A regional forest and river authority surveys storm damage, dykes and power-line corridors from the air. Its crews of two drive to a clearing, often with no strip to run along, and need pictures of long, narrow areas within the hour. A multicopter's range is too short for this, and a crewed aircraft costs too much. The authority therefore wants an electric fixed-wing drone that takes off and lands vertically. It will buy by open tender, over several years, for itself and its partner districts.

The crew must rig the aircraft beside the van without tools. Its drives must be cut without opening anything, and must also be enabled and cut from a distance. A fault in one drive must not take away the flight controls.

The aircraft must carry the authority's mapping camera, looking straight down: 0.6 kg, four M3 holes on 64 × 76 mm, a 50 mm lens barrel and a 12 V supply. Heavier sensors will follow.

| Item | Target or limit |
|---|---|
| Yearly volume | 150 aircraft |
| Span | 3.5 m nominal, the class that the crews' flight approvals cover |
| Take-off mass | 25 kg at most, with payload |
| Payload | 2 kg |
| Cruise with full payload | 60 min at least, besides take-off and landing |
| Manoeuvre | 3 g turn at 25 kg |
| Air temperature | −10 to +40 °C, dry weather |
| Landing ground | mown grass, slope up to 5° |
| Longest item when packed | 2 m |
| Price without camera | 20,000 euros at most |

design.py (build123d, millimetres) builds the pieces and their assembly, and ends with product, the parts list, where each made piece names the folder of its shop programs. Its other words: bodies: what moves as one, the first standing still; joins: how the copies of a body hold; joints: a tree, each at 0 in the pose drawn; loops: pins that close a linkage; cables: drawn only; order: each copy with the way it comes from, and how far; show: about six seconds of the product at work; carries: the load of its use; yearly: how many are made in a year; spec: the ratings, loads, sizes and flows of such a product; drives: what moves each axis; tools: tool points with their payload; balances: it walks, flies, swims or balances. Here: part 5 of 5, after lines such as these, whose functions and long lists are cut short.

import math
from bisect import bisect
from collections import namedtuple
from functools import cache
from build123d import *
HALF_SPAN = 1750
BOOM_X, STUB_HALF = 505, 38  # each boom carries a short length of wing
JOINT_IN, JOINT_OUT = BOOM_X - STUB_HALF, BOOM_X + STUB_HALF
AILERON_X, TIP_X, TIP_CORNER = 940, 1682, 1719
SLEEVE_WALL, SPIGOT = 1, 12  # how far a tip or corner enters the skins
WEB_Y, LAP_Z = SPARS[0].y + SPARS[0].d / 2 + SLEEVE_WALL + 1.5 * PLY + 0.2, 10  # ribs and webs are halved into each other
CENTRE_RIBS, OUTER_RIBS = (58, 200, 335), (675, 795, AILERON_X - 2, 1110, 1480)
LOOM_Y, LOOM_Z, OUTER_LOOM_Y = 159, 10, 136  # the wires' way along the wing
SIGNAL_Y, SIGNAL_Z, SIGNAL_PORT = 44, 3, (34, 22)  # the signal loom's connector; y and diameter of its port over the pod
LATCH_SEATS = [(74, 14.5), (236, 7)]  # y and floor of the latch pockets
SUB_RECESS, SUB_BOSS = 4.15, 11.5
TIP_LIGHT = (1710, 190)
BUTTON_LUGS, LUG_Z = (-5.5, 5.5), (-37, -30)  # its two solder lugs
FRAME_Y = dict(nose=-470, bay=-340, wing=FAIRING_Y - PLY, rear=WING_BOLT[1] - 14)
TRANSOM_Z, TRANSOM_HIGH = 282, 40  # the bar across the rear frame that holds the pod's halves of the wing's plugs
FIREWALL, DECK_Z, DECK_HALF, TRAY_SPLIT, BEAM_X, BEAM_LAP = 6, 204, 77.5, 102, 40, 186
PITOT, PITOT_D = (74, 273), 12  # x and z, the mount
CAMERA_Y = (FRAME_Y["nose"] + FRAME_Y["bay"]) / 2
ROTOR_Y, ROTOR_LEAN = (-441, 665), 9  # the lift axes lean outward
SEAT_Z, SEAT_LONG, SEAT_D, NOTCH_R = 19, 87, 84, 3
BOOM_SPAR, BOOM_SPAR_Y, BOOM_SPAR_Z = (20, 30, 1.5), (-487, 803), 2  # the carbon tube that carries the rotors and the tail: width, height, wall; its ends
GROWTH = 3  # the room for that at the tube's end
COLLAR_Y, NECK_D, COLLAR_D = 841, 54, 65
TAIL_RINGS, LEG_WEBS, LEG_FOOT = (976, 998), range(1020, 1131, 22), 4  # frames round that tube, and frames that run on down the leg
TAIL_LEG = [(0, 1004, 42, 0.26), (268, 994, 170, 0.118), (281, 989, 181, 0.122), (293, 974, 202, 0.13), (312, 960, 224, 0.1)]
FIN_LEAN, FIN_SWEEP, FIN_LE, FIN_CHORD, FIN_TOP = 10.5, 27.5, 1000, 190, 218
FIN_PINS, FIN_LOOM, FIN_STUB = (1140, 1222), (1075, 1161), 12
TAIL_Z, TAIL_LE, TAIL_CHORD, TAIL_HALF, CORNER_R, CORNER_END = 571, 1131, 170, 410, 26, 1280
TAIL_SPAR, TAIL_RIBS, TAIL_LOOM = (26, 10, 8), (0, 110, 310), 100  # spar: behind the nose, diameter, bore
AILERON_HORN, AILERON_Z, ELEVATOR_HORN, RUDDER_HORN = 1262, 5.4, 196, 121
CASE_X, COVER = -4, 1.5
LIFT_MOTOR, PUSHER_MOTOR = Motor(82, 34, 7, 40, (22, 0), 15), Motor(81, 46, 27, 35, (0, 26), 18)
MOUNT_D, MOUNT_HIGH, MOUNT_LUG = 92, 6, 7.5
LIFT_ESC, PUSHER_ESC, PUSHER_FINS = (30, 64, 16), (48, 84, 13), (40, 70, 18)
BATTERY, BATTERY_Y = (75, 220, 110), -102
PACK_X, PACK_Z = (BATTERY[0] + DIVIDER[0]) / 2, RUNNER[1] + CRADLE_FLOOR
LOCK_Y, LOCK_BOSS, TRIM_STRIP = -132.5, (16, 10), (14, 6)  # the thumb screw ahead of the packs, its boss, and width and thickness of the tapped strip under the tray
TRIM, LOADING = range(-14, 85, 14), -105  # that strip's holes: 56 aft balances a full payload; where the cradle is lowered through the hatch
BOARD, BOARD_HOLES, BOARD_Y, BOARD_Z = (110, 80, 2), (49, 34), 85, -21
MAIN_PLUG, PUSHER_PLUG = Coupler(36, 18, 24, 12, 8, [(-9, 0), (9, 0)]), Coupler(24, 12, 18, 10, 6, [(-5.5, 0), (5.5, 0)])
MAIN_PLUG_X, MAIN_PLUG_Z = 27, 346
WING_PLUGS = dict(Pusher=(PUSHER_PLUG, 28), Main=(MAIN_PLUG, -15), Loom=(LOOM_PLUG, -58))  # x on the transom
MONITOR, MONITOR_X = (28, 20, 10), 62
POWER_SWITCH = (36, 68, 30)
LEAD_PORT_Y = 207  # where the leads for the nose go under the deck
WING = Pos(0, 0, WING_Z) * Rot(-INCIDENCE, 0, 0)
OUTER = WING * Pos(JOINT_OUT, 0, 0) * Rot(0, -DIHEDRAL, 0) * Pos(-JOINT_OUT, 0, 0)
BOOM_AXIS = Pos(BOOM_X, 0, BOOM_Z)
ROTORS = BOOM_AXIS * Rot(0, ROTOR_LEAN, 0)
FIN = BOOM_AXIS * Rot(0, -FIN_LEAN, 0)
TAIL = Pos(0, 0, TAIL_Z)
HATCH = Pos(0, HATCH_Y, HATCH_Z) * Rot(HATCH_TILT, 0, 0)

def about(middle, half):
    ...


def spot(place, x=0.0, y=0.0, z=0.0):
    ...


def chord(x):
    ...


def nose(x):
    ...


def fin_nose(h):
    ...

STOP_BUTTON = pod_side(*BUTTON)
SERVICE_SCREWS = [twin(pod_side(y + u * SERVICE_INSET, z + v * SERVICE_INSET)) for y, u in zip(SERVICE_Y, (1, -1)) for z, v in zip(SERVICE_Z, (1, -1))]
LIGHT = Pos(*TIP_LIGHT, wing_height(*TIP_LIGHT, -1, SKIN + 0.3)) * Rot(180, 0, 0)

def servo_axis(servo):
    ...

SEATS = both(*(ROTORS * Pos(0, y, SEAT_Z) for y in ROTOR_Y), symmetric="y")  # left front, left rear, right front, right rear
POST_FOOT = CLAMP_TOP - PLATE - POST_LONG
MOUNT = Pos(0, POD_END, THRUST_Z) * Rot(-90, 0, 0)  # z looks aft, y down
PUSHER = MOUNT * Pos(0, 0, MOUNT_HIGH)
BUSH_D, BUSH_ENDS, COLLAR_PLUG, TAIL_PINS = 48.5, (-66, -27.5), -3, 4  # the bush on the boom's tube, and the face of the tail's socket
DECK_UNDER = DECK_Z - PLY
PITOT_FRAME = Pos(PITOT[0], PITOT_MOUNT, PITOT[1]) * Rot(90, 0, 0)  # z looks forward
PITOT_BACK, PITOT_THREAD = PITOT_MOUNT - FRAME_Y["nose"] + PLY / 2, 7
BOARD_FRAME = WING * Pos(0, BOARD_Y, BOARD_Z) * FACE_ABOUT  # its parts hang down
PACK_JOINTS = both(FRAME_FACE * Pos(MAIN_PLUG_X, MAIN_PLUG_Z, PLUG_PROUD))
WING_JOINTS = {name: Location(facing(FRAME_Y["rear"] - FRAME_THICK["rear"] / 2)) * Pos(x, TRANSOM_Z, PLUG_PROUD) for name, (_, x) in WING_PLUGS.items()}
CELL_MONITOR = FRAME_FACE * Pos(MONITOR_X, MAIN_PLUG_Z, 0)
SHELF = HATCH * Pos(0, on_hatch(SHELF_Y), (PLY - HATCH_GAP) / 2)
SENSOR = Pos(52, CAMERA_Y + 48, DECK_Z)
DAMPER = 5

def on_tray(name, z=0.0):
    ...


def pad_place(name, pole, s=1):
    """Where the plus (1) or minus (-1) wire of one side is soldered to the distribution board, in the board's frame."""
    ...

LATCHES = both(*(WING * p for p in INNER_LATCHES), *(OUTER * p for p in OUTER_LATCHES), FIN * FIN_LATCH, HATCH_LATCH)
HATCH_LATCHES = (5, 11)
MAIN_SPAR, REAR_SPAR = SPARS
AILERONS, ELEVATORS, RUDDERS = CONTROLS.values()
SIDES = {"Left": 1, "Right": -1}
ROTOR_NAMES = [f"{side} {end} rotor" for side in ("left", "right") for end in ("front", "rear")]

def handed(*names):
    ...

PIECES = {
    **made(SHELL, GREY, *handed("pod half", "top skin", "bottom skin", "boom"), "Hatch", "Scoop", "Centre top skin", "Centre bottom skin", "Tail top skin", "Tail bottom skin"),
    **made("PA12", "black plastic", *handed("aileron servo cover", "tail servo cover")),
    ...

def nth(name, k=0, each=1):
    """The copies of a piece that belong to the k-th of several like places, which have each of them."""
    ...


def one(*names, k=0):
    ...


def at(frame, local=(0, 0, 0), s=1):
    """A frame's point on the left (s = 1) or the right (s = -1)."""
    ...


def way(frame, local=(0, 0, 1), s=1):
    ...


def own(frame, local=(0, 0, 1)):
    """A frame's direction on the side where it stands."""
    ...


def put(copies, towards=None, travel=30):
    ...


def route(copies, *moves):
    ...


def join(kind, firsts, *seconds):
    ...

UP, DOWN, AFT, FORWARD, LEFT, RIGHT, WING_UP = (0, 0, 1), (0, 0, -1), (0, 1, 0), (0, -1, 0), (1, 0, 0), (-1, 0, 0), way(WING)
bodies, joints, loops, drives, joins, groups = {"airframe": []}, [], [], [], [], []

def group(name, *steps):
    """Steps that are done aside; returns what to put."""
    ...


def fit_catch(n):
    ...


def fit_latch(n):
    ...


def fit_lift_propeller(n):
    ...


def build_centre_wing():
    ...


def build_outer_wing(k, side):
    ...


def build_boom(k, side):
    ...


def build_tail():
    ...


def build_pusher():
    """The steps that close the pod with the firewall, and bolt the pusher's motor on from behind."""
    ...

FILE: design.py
def build_pod():
    halves, frames, beams, rails = one(*handed("pod half")), one("Nose frame", "Bay frame", "Wing frame", "Rear frame"), nth("Deck beam", 0, 2), nth("Hatch rail", 0, 2)
    payload, cells, avionics, cross, shelf, wall = one("Payload tray", "Battery tray", "Avionics tray", "Wing beam", "Shelf", "Firewall")
    units = one("Damping pad", "Telemetry radio", "Control receiver", "Servo regulator", "Power module", "Power switch", "Avionics fuse", "Pusher controller")
    blocks, on_frame, lips, (seam, scoop, pad) = nth("Leg block", 0, 2), [*nth("Battery plug", 0, 2), "Cell monitor-1"], one("Coaming tape"), one("Keel tape", "Scoop", "Button pad")
    on_transom, sleeves, (rim, strip), port = one("Pusher plug", "Main socket", "Loom socket"), nth("Leg sleeve", 0, 2), one("Service frame", "Trim strip"), one("Chin tape", "Port ring")
    joins.extend([[*halves, "glue"], *join("glue", [*frames, cross, wall, seam, *port, scoop, *lips], *halves), *join("glue", lips, *rails), [pad, halves[0], "glue"], *join("glue", beams, *frames[1:], cells, avionics, wall), *join("glue", [payload], *frames[:2], *nth("Camera nut", 0, 4)), *join("glue", [cells], *frames[1:3]), *join("glue", [avionics, cross], frames[3]),
                  *([rail, half, "glue"] for rail, half in zip(rails, halves)), *([beam, half, "glue"] for beam, half in zip(beams, halves)), *([f"Latch pad-{k + 1}", halves[k], "glue"] for k in (0, 1)), *join("glue", [*rails, "Satellite receiver-1"], shelf),
                  *join("glue", blocks, *beams, seam), *join("glue", blocks + on_frame, frames[2]), *join("glue", units, avionics), ["Autopilot-1", units[0], "glue"], ["Airspeed sensor-1", payload, "glue"], ["Pitot mount-1", frames[0], "glue"],
                  *join("glue", on_transom, frames[3]), *([*pair, "glue"] for pair in zip(sleeves, blocks)), [rim, halves[1], "glue"], [strip, cells, "glue"],
                  *join("press", nth("Insert", 1, 2), cross), *join("press", nth("Leg insert", 0, 2), "Belly leg-1"), *join("press", nth("Service insert", 0, 4), rim)])
    framed = group("service frame", put([rim]), *(put(nth("Service insert", n), own(place)) for n, place in enumerate(SERVICE_SCREWS)))
    sleeved = [name for end, block, sleeve in zip(("front", "rear"), blocks, sleeves) for name in group(end + " leg block", put([block]), put([sleeve], UP))]
    transom = group("rear frame", put(frames[3:]), put(on_transom, FORWARD, 50))
    deck = group("battery tray", put([cells]), put([strip], DOWN))
    socketed = group("wing frame", put(frames[2:3]), put(on_frame, FORWARD))
    bar = group("wing beam", put([cross]), put(nth("Insert", 1, 2), WING_UP))
    foot = group("belly leg", put(one("Belly leg")), put(nth("Leg insert", 0, 2), UP))
    floor = group("payload tray", put([payload]), put(nth("Camera nut", 0, 4), DOWN))
    tray = group("avionics", put([avionics]), put(units, UP), put(one("Autopilot"), UP))
    buttoned = group("left pod half", put(halves[:1]), put([pad], own(STOP_BUTTON, DOWN)), put(one("Stop button"), own(STOP_BUTTON), 45), put(one("Button nut"), own(STOP_BUTTON, DOWN), 40))
    return [put(halves[1:]), put(framed, LEFT, 140), put([seam, *port], LEFT, 140), *(route([block], (0, 0, 3), (160, 0, 0)) for block in sleeved), put(frames[:2], LEFT, 240), put(transom, LEFT, 240), put(socketed, LEFT, 240),
            put(bar, LEFT, 240), put(rails[1:], LEFT, 240), put(rails[:1], UP, 120),
            put(lips, LEFT, 240), put(buttoned, LEFT, 130), put([scoop], DOWN),
            route(beams, (0, 0, 33), (0, 720, 0)), put(foot, DOWN), *(step for front, rear in (nth("Washer", 4, 2), nth("Leg bolt", 0, 2)) for step in (route([front], (0, 0, 45), (0, -100, 0), (0, 0, 200)), put([rear], UP, 240))), route(floor, (0, 0, 3), (0, 850, 0)), route(deck, (0, 0, TRIM_STRIP[1] + 1), (0, 720, 0)),
            route(tray, (0, 0, 1), (0, 310, 0)), *build_pusher(), put(one("Pitot mount"), FORWARD, 140), put(one("Pitot tube"), FORWARD, 60), put(one("Camera", "Airspeed sensor"), UP, 240), put(nth("Camera screw", 0, 4), UP, 240),
            put([shelf], UP, 120), put(one("Satellite receiver"), UP, 120), put(["Latch pad-1"], own(LATCHES[5])), put(["Latch pad-2"], own(LATCHES[11]))]


def build_hatch():
    arches = one("Nose arch", "Front arch", "Rear arch")
    joins.extend(join("glue", [*arches, *nth("Catch pad", 0, 2)], "Hatch-1"))
    return group("hatch", put(one("Hatch")), put(arches, DOWN, 100), *(step for k in (0, 1) for step in (put(nth("Catch pad", k), own(LATCHES[6 * k + 5])), *fit_catch(6 * k + 5))))

def build():
    steps = [*build_pod(), route(build_centre_wing(), (0, 0, 8), way(WING, (0, 0, 72))), route(nth("Washer", 0, 2), (0, -90, 0), (0, 0, 60)), route(nth("Nose bolt", 0, 2), (0, -90, 0), (0, 0, 60)), put(nth("Washer", 3, 2), WING_UP), put(nth("Wing bolt", 0, 2), WING_UP, 50),
             put(one("Main joiner", "Rear joiner"), LEFT, MAIN_SPAR.reach + JOINT_IN + 10)]
    # The wing's three leads hang into the pod with it, and are plugged in afterwards, through the service opening
    steps += [*(route(one(name), (0, -60, 0), (-160, 0, 0)) for name in ("Pusher socket", "Main plug", "Loom plug")), put(one("Service cover"), RIGHT),
              *(put(nth("Service screw", n), own(place)) for n, place in enumerate(SERVICE_SCREWS))]
    for k, (side, s) in enumerate(SIDES.items()):
        steps += [put(build_boom(k, side), (s, 0, 0), 360), *fit_latch(6 * k), *fit_latch(6 * k + 1), put(build_outer_wing(k, side), (s, 0, 0), 280), *fit_latch(6 * k + 2), *fit_latch(6 * k + 3)]
    # The tail's and the fins' plugs hang on leads with 80 of slack, and are pushed in by hand before their joints are closed
    steps += [put(nth("Tail plug", 0, 2), AFT), put(build_tail(), AFT, 45), *(step for n in range(4) for step in fit_lift_propeller(n)), *(put(one(name), AFT, 40) for name in ("Pusher propeller", "Propeller washer", "Propeller nut"))]
    straps, pads, (cradle, handle) = nth("Battery strap", 0, 2), nth("Cradle pad", 0, 4), one("Battery cradle", "Carry handle")
    joins.extend([*join("tie", straps, *nth("Battery", 0, 2), cradle), *join("sew", [handle], *straps), *join("glue", pads, cradle),
                  *([*one(name + " plug", name + " socket", k=k), "press"] for name in ("Battery", "Tail") for k in (0, 1)), *([*one(name + " plug", name + " socket"), "press"] for name in WING_PLUGS)])
    packs = group("packs", put([cradle]), put(pads, UP), *(put(nth("Battery", k), UP) for k in (0, 1)), {"put": straps, "in_place": "tied"}, put([handle], UP))
    steps += [route(packs, (0, LOADING, 0), (0, 0, 220)), put(one("Thumb screw"), UP, 220), route(nth("Battery socket", 0, 2), (0, -75, 0), (0, 0, 90)),
              put(build_hatch(), way(HATCH), 120), *(step for n in HATCH_LATCHES for step in fit_latch(n))]
    return groups + steps


RED, BLACK, LOOM = "red rubber", "black rubber", "grey rubber"
SERVO_LEAD = (BLACK, RED, "white rubber")
WIRE = {6: 8.5, 8: 6, 10: 4.5, 20: 2}  # silicone wire: AWG, and the diameter over its sheath


def cable(d, finish, *points):
    """A cable through points of the airframe."""
    ahead = lambda k: (Vector(points[min(k + 1, len(points) - 1)]) - Vector(points[k])).normalized() if k < len(points) - 1 else Vector()
    behind = lambda k: (Vector(points[k]) - Vector(points[k - 1])).normalized() if k else Vector()
    return {"d": d, "finish": finish, "through": [["airframe", [round(v, 1) for v in p], [round(v, 3) for v in (ahead(k) + behind(k)).normalized()]] for k, p in enumerate(points)]}


def cores(finishes, *points):
    """A lead of 22 AWG wires side by side."""
    return [cable(1.2, finish, *(Vector(p) + Vector(0.5, 0.5, 1) * (k - (len(finishes) - 1) / 2) for p in points)) for k, finish in enumerate(finishes)]


def phases(d):
    """Three leads side by side in a grommet."""
    return [(d * x, d * y) for x, y in ((-0.3, -0.52), (0.6, 0), (-0.3, 0.52))]


def plug_lead(name, x, way, *beyond):
    """Where a wire leaves the wing's (1) or the pod's (-1) half of a plug on the transom, and points further out."""
    return [tuple(spot(WING_JOINTS[name], x, 0, way * (WING_PLUGS[name][0].deep + more))) for more in (0, *beyond)]


def from_board(name, pole, s=1, drop=16):
    return [at(BOARD_FRAME, (*pad_place(name, pole, s), BOARD[2] + z)) for z in (0, drop)]


def side_cables(s):
    on = lambda frame, *points: [at(frame, p, s) for p in points]
    socket_back, plug_back = JOINT_IN - SUB_RECESS - 8, JOINT_IN + SUB_RECESS + 8
    wing_run = lambda y: on(WING, (16, y, -30), (20, y, -6), (40, y, LOOM_Z), (CENTRE_RIBS[1], y, LOOM_Z), (socket_back - 30, y, LOOM_Z), (socket_back, y, LOOM_Z))
    down_pylon = lambda y, dx, dy: on(WING, (plug_back, y, LOOM_Z), (plug_back + 10, y, LOOM_Z), (BOOM_X + dx, LOOM_Y + dy, -5), (BOOM_X + dx, LOOM_Y + dy, -17))
    past_saddle = lambda towards, x, z: on(BOOM_AXIS, (0.8 * x, LOOM_Y - towards * 10, 22 + z / 3), (x, LOOM_Y - towards * 32, 9 + z), (x, LOOM_Y - towards * 80, z))
    from_signal = lambda dx: on(WING, (plug_back, SIGNAL_Y + dx, SIGNAL_Z), (BOOM_X + dx - 6, SIGNAL_Y + 12, 0), (BOOM_X + dx, LATCH_SEATS[0][0] + 12, -5.5), (BOOM_X + dx, WEB_Y, -5.5))
    signal_down = lambda dx, dy: [*from_signal(dx), *on(WING, (BOOM_X + dx, LOOM_Y + dy - 14, -2), (BOOM_X + dx, LOOM_Y + dy, -9), (BOOM_X + dx, LOOM_Y + dy, -17))]
    runs = []
    for end, y, towards in zip(("front", "rear"), ROTOR_Y, (1, -1)):
        esc = SEAT_Z + POST_FOOT + LIFT_ESC[2] / 2
        along_boom = lambda x, z: on(ROTORS, (math.copysign(15, x), y + towards * 150, z + 14), (x, y + towards * 75, z + 5), (x, y + towards * LIFT_ESC[1] / 2, z))
        for pole, finish in ((1, RED), (-1, BLACK)):
            contacts = LOOM_Y - towards * 6.86 * (2 + pole)  # each wire is split between two contacts
            runs += [cable(WIRE[10], finish, *from_board(end, pole, s), *wing_run(contacts)), cable(WIRE[10], finish, *down_pylon(contacts, 3 * pole, -6 * towards), *past_saddle(towards, 21 * pole, 0), *along_boom(7 * pole, esc))]
        runs += [cable(2.5, LOOM, *signal_down(5 + 1.5 * towards, -1.5 * towards), *past_saddle(towards, 21, 5), *along_boom(12.5, esc + 5))]
        runs += [cable(WIRE[10], BLACK, *on(ROTORS, (LIFT_ESC[0] / 2, y + 2 * dy, esc + 3), (21, y + 2 * dy, esc + 12), *((LIFT_MOTOR.leads[0] + dx, y + dy, SEAT_Z + z) for z in (-12, 10)))) for dx, dy in phases(WIRE[10])]
    beside_board, stalk = -BOARD[0] / 2 - 10 + 3 * s, COLLAR_Y + COLLAR_PLUG
    runs += [cable(5, LOOM, *plug_lead("Loom", 3 * s, 1, 22), (beside_board, 128, 310), (beside_board, 75, 335), (-46, SIGNAL_PORT[0] + 2 + 3 * s, 343), (-22, SIGNAL_PORT[0] + 2 + 3 * s, 343 - 2 * s),
                   *on(WING, (4, SIGNAL_PORT[0], -19), (5, SIGNAL_PORT[0], -8), (30, SIGNAL_Y + 4, 7),
                   *((x, nose(x) + 0.14 * chord(x), 7) for x in CENTRE_RIBS), (socket_back - 20, SIGNAL_Y, SIGNAL_Z), (socket_back, SIGNAL_Y, SIGNAL_Z))),
             cable(3.5, LOOM, *from_signal(0), *on(WING, (BOOM_X + 8, LOOM_Y - 16, 4)), *on(OUTER, (JOINT_OUT - SUB_RECESS - 16, LOOM_Y - 1, LOOM_Z), (JOINT_OUT - SUB_RECESS - 8, LOOM_Y, LOOM_Z))),
             cable(3.5, LOOM, *signal_down(-6, 0), *past_saddle(-1, -21, 5), *on(ROTORS, (-21, ROTOR_Y[1] - 50, 6), (-21, ROTOR_Y[1] + 40, 6), (-17, stalk - 70, 0), (-16, BOOM_SPAR_Y[1] + GROWTH + 1.5, 0), (-9, BOOM_SPAR_Y[1] + GROWTH + 3.8, 0), (-2, stalk - 24, 0), (0, stalk - 9, 0)))]
    lead = lambda control: [at(control.hinge * servo_axis(control.servo), (CASE_X - control.servo.high - x, control.servo.axis - control.servo.long + 5, 0), s) for x in (15, 7, 0)]
    outer_run = lambda dy: on(OUTER, (JOINT_OUT + SUB_RECESS + 8, LOOM_Y + dy, LOOM_Z), *((x, OUTER_LOOM_Y + dy, LOOM_Z) for x in (JOINT_OUT + 45, OUTER_RIBS[0], OUTER_RIBS[2], OUTER_RIBS[3] + 20)))
    runs += [*cores(SERVO_LEAD, *outer_run(3), *lead(AILERONS)),
             *cores((BLACK, RED), *outer_run(-3), *on(OUTER, *((x, WEB_Y + 6, LOOM_Z) for x in about(AILERON_HORN - 15, 45)), *((x, OUTER_LOOM_Y - 3, LOOM_Z) for x in (OUTER_RIBS[4] - 40, OUTER_RIBS[4], TIP_X - 3 * SPIGOT, TIP_X - SPIGOT)), (TIP_LIGHT[0] - 6, TIP_LIGHT[1] - 16, LOOM_Z)), at(OUTER * LIGHT, (0, 0, -5), s))]
    up_fin = lambda dy: [*on(BOOM_AXIS, (dy, stalk + 9, 0), (dy, stalk + 40, 8), (dy, stalk + 70, -8), (dy, LEG_WEBS[2] - 8, 2), (0, FIN_LOOM[0] + dy - 1, 14), (0, FIN_LOOM[0] + dy, 27)), *on(FIN, (1, FIN_LOOM[0] + dy + 3, 52))]
    runs += [*cores(SERVO_LEAD, *up_fin(1.5), *lead(RUDDERS)),
             *cores(SERVO_LEAD, *up_fin(-1.5), *on(FIN, *((2, fin_nose(h) + 22, h) for h in (110, 172)), (0, FIN_LOOM[1] - 6, FIN_TOP - 24), (0, FIN_LOOM[1], FIN_TOP - 9))),
             *cores(SERVO_LEAD, *on(FIN, (0, FIN_LOOM[1], FIN_TOP + 9), (-2, FIN_LOOM[1] + 1, FIN_TOP + 26)), *on(TAIL, (TAIL_HALF + 27, FIN_LOOM[1] + 8, -1), (TAIL_HALF, FIN_LOOM[1] + 22, 0), (TAIL_RIBS[2], TAIL_LE + TAIL_LOOM - 8, 0), (ELEVATOR_HORN, TAIL_LE + TAIL_LOOM - 4, 0),
                                                                                                                    (ELEVATOR_HORN - 52, TAIL_LE + TAIL_LOOM - 14, 0), (ELEVATOR_HORN - 63, TAIL_LE + TAIL_LOOM - 38, 0)), *lead(ELEVATORS))]
    return runs


def unit(name, dx, dy, *zs):
    return [spot(on_tray(name), dx, dy, z) for z in zs]


def power_cables():
    top, front, runs = DECK_Z + PACK_Z + BATTERY[2], BATTERY_Y - BATTERY[1] / 2, []
    pin = lambda k, pole, way: spot(PACK_JOINTS[k], pole * MAIN_PLUG.wide / 4, 0, way * MAIN_PLUG.deep)  # way 1: the back of the pack's socket
    from_pack = lambda x, rise: [(x, front, top - 22), (x, front - 24, top - 4), (x, front + 4, top + rise)]
    main = lambda pole, way, beyond: plug_lead("Main", pole * MAIN_PLUG.wide / 4, way, beyond)[::-1]
    pusher = lambda pole, way, beyond: plug_lead("Pusher", -pole * PUSHER_PLUG.contacts[1][0], way, beyond)
    for pole, finish in ((1, RED), (-1, BLACK)):
        for k, s in enumerate(SIDES.values()):
            end = pin(k, pole, 1)
            runs += [cable(WIRE[6], finish, *from_pack(s * PACK_X + 12 * pole, 22), (end.X, end.Y - 50, MAIN_PLUG_Z), end)]
        runs += [cable(WIRE[6], finish, *from_board("battery", pole, drop=14), (-11 + 7 * pole, 88, top + 6.5), (-14 + 6 * pole, 124, top - 9), *main(pole, 1, 22)),
                 cable(WIRE[8], finish, *from_board("pusher", pole), (20 - 7 * pole, 140, 303), *pusher(pole, 1, 20)[::-1]),
                 cable(WIRE[8], finish, *pusher(pole, -1, 14), (22 - 6 * pole, 262, 258), *unit("controller", 13 - 6 * pole, -26, 30, PUSHER_ESC[2]))]
    over_pilot = lambda dy: [(30, 158 + dy, 230), (19, 152 + dy, 246), (-24, 152 + dy, 246)]
    runs += [cable(WIRE[6], RED, pin(0, -1, -1), (12, 20, MAIN_PLUG_Z), (-12, 20, MAIN_PLUG_Z), pin(1, 1, -1)),
             cable(WIRE[6], RED, pin(0, 1, -1), (46, 26, MAIN_PLUG_Z - 2), (68, 60, MAIN_PLUG_Z - 11), (68, TRAY_SPLIT + 14, top - 2), *unit("meter", 7, -16, 50, 14)),
             cable(WIRE[6], RED, *unit("meter", 7, 23, 7), *unit("meter", 7, 50, 8), *unit("switch", 7, -54, 14), *unit("switch", 7, -POWER_SWITCH[1] / 2, 15)),
             cable(WIRE[6], RED, *unit("switch", 0, 20, POWER_SWITCH[2], 52), (34, 288, TRANSOM_Z - 2), (4, 276, TRANSOM_Z), *main(1, -1, 16)),
             cable(WIRE[6], BLACK, pin(1, -1, -1), (-34, 20, MAIN_PLUG_Z - 5), (-14, 24, top + 12), (25, 25, top + 11), (52, 44, top + 7), (58, 92, top + 6), (50, TRAY_SPLIT + 22, top - 18), *unit("meter", -7, -16, 50, 14)),
             cable(WIRE[6], BLACK, *unit("meter", -7, 23, 7), *unit("meter", -8, 48, 10), (30, 230, 230), (0, 243, 243), (-26, 264, 250), (-30, 274, 270), *main(-1, -1, 20)),
             cable(WIRE[20], RED, *unit("meter", -15, 12, 8), *over_pilot(-2), *unit("fuse", 4, -16, 34), *unit("fuse", 0, -10, 22, 14)),
             cable(WIRE[20], RED, *unit("fuse", 0, 10, 14, 26), *unit("receiver", -10, -20, 28), *unit("regulator", -8, -16, 26, 14)),
             cable(WIRE[20], BLACK, *unit("meter", -15, 16, 8), *over_pilot(2), *unit("fuse", 8, 10, 32), *unit("receiver", -6, -20, 30), *unit("regulator", -3, -16, 26, 14)),
             cable(WIRE[20], BLACK, *unit("meter", 15, 16, 8), *unit("meter", 20, 32, 7), *unit("switch", 16, -52, 6), *unit("switch", 14, -POWER_SWITCH[1] / 2, 6))]
    runs += [cable(4, "white rubber", *from_pack(s * PACK_X, 10), (MONITOR_X - 4 + 4 * s, -85, top + 14), spot(CELL_MONITOR, 6 * s, 0, MONITOR[2])) for s in SIDES.values()]
    leads = PUSHER_MOTOR.leads[1]
    return runs + [cable(WIRE[8], BLACK, *unit("controller", 4 * dx, 14, PUSHER_ESC[2]), at(MOUNT, (2 * dx, leads + 18, -32)), *(at(MOUNT, (dx, leads - dy, z)) for z in (-FIREWALL - 5, MOUNT_HIGH + 10))) for dy, dx in phases(WIRE[8])]


def signal_cables():
    pilot = lambda dx, dy: unit("autopilot", dx, dy, DAMPER + 12, DAMPER + 40)
    keel = lambda x: [(x, LEAD_PORT_Y, DECK_Z + 20), (x, LEAD_PORT_Y - 2, DECK_UNDER - 4), *((x, y, BEAM_LAP + 3) for y in (LEAD_PORT_Y - 25, FRAME_Y["wing"], FRAME_Y["bay"]))]
    round_tray = lambda s, y: [(s * 30, y + 4, BEAM_LAP + 3), (s * 62, y, BEAM_LAP + 4), (s * 77, y, DECK_Z - 2)]
    rear, under = FRAME_Y["rear"], TRANSOM_Z - TRANSOM_HIGH / 2 - 7
    runs = [cable(3.5, LOOM, *pilot(dx, -32), *unit(name, 0, back, 40, high)) for name, dx, back, high in (("meter", 14, 0, 14), ("radio", -14, -15, 13))]
    runs += [cable(3.5, LOOM, *pilot(-13, 34), (-36, rear, DECK_Z + 40), *unit("receiver", 4, -10, 30, 14)), cable(3.5, LOOM, *pilot(-5, 32), (-20, rear + 4, DECK_Z + 34), *unit("controller", -16, -42, 8)),
             cable(3.5, LOOM, *pilot(-15, 30), (-44, rear, DECK_Z + 34), *unit("receiver", 14, 10, 30), *unit("regulator", 5, -16, 24, 14)),
             *(cable(5, LOOM, *pilot(5 * s, -31), (-8 + 4 * s, 150, under), (-40 + 4 * s, rear - 14, under), (-58 + 3 * s, rear + 24, under), (-58 + 3 * s, rear + 36, under + 16), *plug_lead("Loom", 3 * s, -1, 14)[::-1]) for s in SIDES.values()),
             *cores(SERVO_LEAD, *unit("receiver", 13, 18, 8), *unit("controller", -28, -8, 20), *unit("controller", 20, -8, 20), *unit("switch", -POWER_SWITCH[0] / 2, 0, 18))]
    runs += [cable(3.5, LOOM, *pilot(11, -35), (80, TRAY_SPLIT + 8, 275), (83, FRAME_Y["wing"], 296), (83, FRAME_Y["wing"] - 12, 322), spot(CELL_MONITOR, 8, -MONITOR[1] / 2, 5)),
             cable(3.5, LOOM, *pilot(-9, 32), *keel(-12), *round_tray(-1, -364), (-80, -360, 270), (-45, -349, 306), spot(SHELF, -15, 30.5, 8)),
             cable(3.5, LOOM, *pilot(9, 32), *keel(12), *round_tray(1, -364), spot(SENSOR, 20, 0, 7), spot(SENSOR, 10, 0, 6)),
             cable(3.5, LOOM, *pilot(-11, 32), *keel(-16), *round_tray(-1, -378), (-68, CAMERA_Y + 20, DECK_Z + 28), (-48, CAMERA_Y + 16, DECK_Z + 32)),
             *(cable(1.2, finish, *unit("switch", -12 + k, -POWER_SWITCH[1] / 2, 6), (22 + k, rear + 8, DECK_Z + 12), *keel(5 + k), *round_tray(1, -360 + k), (66, -359 + k, 226), *(spot(STOP_BUTTON, x, 0, LUG_Z[0] + dz) for dz in (-9, 1)))
               for finish, k, x in zip((BLACK, RED), (-1, 1), BUTTON_LUGS)),
             *cores((BLACK, RED), *unit("regulator", 9, -8, 14, 24), (-28, rear + 20, DECK_Z + 24), *keel(17), *round_tray(1, -378), (68, CAMERA_Y + 20, DECK_Z + 28), (48, CAMERA_Y + 16, DECK_Z + 32))]
    return runs + [cable(2.8, "white silicone", at(PITOT_FRAME, (dx, 0, -16)), at(PITOT_FRAME, (dx, 0, PITOT_BACK - 12)), at(PITOT_FRAME, (dx, 0, PITOT_BACK - 24)), (62 + dx, CAMERA_Y, PITOT[1] - 2), at(SENSOR, (2 * dx, -3, 38)), at(SENSOR, (2 * dx, 0, 18))) for dx in (1.5, -1.5)]


ORDER = build()
HOVER = {name: 1440 * (1 if n in (1, 2) else -1) for n, name in enumerate(ROTOR_NAMES)}


def attitude(roll, pitch, yaw):
    return {"left aileron": roll, "right aileron": -roll, "left elevator": pitch, "right elevator": pitch, "left rudder": yaw, "right rudder": yaw}


product = {
    "name": "Fixed-wing VTOL drone, 3.5 m span",
    "yearly": 150,
    "pieces": PIECES,
    "bodies": bodies,
    "joins": joins,
    "joints": joints,
    "loops": loops,
    "drives": drives,
    "tools": [{"on": "Payload tray-1", "at": [0, CAMERA_Y, DECK_Z], "payload_kg": 2}],
    "balances": True,
    "order": ORDER,
    #   Two packs in series, each with an anti-spark socket on its leads (the isolators), feed the distribution board on 6 AWG through the power module, the power switch and the main plug on the transom.
    #   The switch's own electronics, 50 mA, lie between its input and a 20 AWG lead to battery minus at the power module's tap.
    #   The stop button on the pod's left side opens that switch, which cuts all five motors; the switch also trips on a short.
    #   With the button in, the switch closes only on the pilot's enable, by a lead from the control receiver, and opens on the pilot's stop, so that nobody stands at a rotor for either; a lost link leaves it as it is.
    #   The packs have no cut-off of their own, as usual in flight: the cell monitor reads their balance leads, and the autopilot lands on a low or hot cell.
    #   Four lift controllers, 80 A each: an 80 A fuse on the board, a 10 AWG pair through the wing, two 40 A contacts a pole in the 8W8 connector; three 10 AWG leads to each motor, which brakes and parks itself.
    #   The pusher's controller, 100 A: a 100 A fuse on the board, an 8 AWG pair through its plug on the transom, and three 8 AWG leads through the firewall.
    #   The regulator: a 20 AWG pair from the power module's tap, ahead of the switch and behind its own 3 A fuse, so that no fault in a drive takes the controls with it.
    # 6 V, 10 A from the regulator, by the autopilot's servo rail: six servos and two lights, on the wing loom, its 20-pin plug and the 9-pin, tail and fin connectors. 12 V, 2 A from the regulator: the camera, on a pair under the deck.
    # 5 V, 3 A from the power module: autopilot, radio, receiver, cell monitor, satellite receiver and airspeed sensor, each on its own lead; two hoses join that sensor to the pitot tube.
    # The autopilot's pulses reach all controllers and servos on the grey looms and white wires. The radio's motor stop takes them away.
    # The leads to the units end in the plugs that these are sold with, and have slack to draw a unit out: plugs and slack are not drawn
    "cables": [*side_cables(1), *side_cables(-1), *power_cables(), *signal_cables()],
    "show": [
        {"move": HOVER, "seconds": 2, "steady": True},
        {"move": {**{name: 1.5 * turn for name, turn in HOVER.items()}, "pusher": 720}, "seconds": 1, "steady": True},
        {"move": {"pusher": 1440, **attitude(20, 25, 25)}, "seconds": 1, "steady": True},
        {"move": {"pusher": 2520, **attitude(-20, -25, -25)}, "seconds": 1.5, "steady": True},
        {"move": {"pusher": 3240, **attitude(0, 0, 0)}, "seconds": 1, "steady": True}],
    "carries": [{"on": ["Payload tray-1"], "newtons": 20}],
    "spec": {"size": [2 * HALF_SPAN, None, None], "grams": 20500, "volts": 45.6,
             "loads": [{"on": "Lift motor base-1", "newtons": 125, "way": own(SEATS[0]), "at": at(SEATS[0])}, {"on": "Pusher mount-1", "newtons": 80, "way": list(FORWARD), "at": at(PUSHER)},  # full thrust
                       {"on": "Outer web-1", "newtons": 190, "way": list(UP), "at": at(OUTER, (OUTER_RIBS[3], WEB_Y, LAP_Z))},
                       {"on": "Tail spar-1", "newtons": 70, "way": list(DOWN), "at": [0, TAIL_LE + TAIL_SPAR[0], TAIL_Z]},  # full elevator at 30 m/s
                       {"on": "Tail leg-1", "newtons": 50, "way": list(LEFT), "at": [BOOM_X, TAIL_LEG[0][1] + TAIL_LEG[0][2] / 2, LEG_FOOT]}]},  # a landing with drift
}
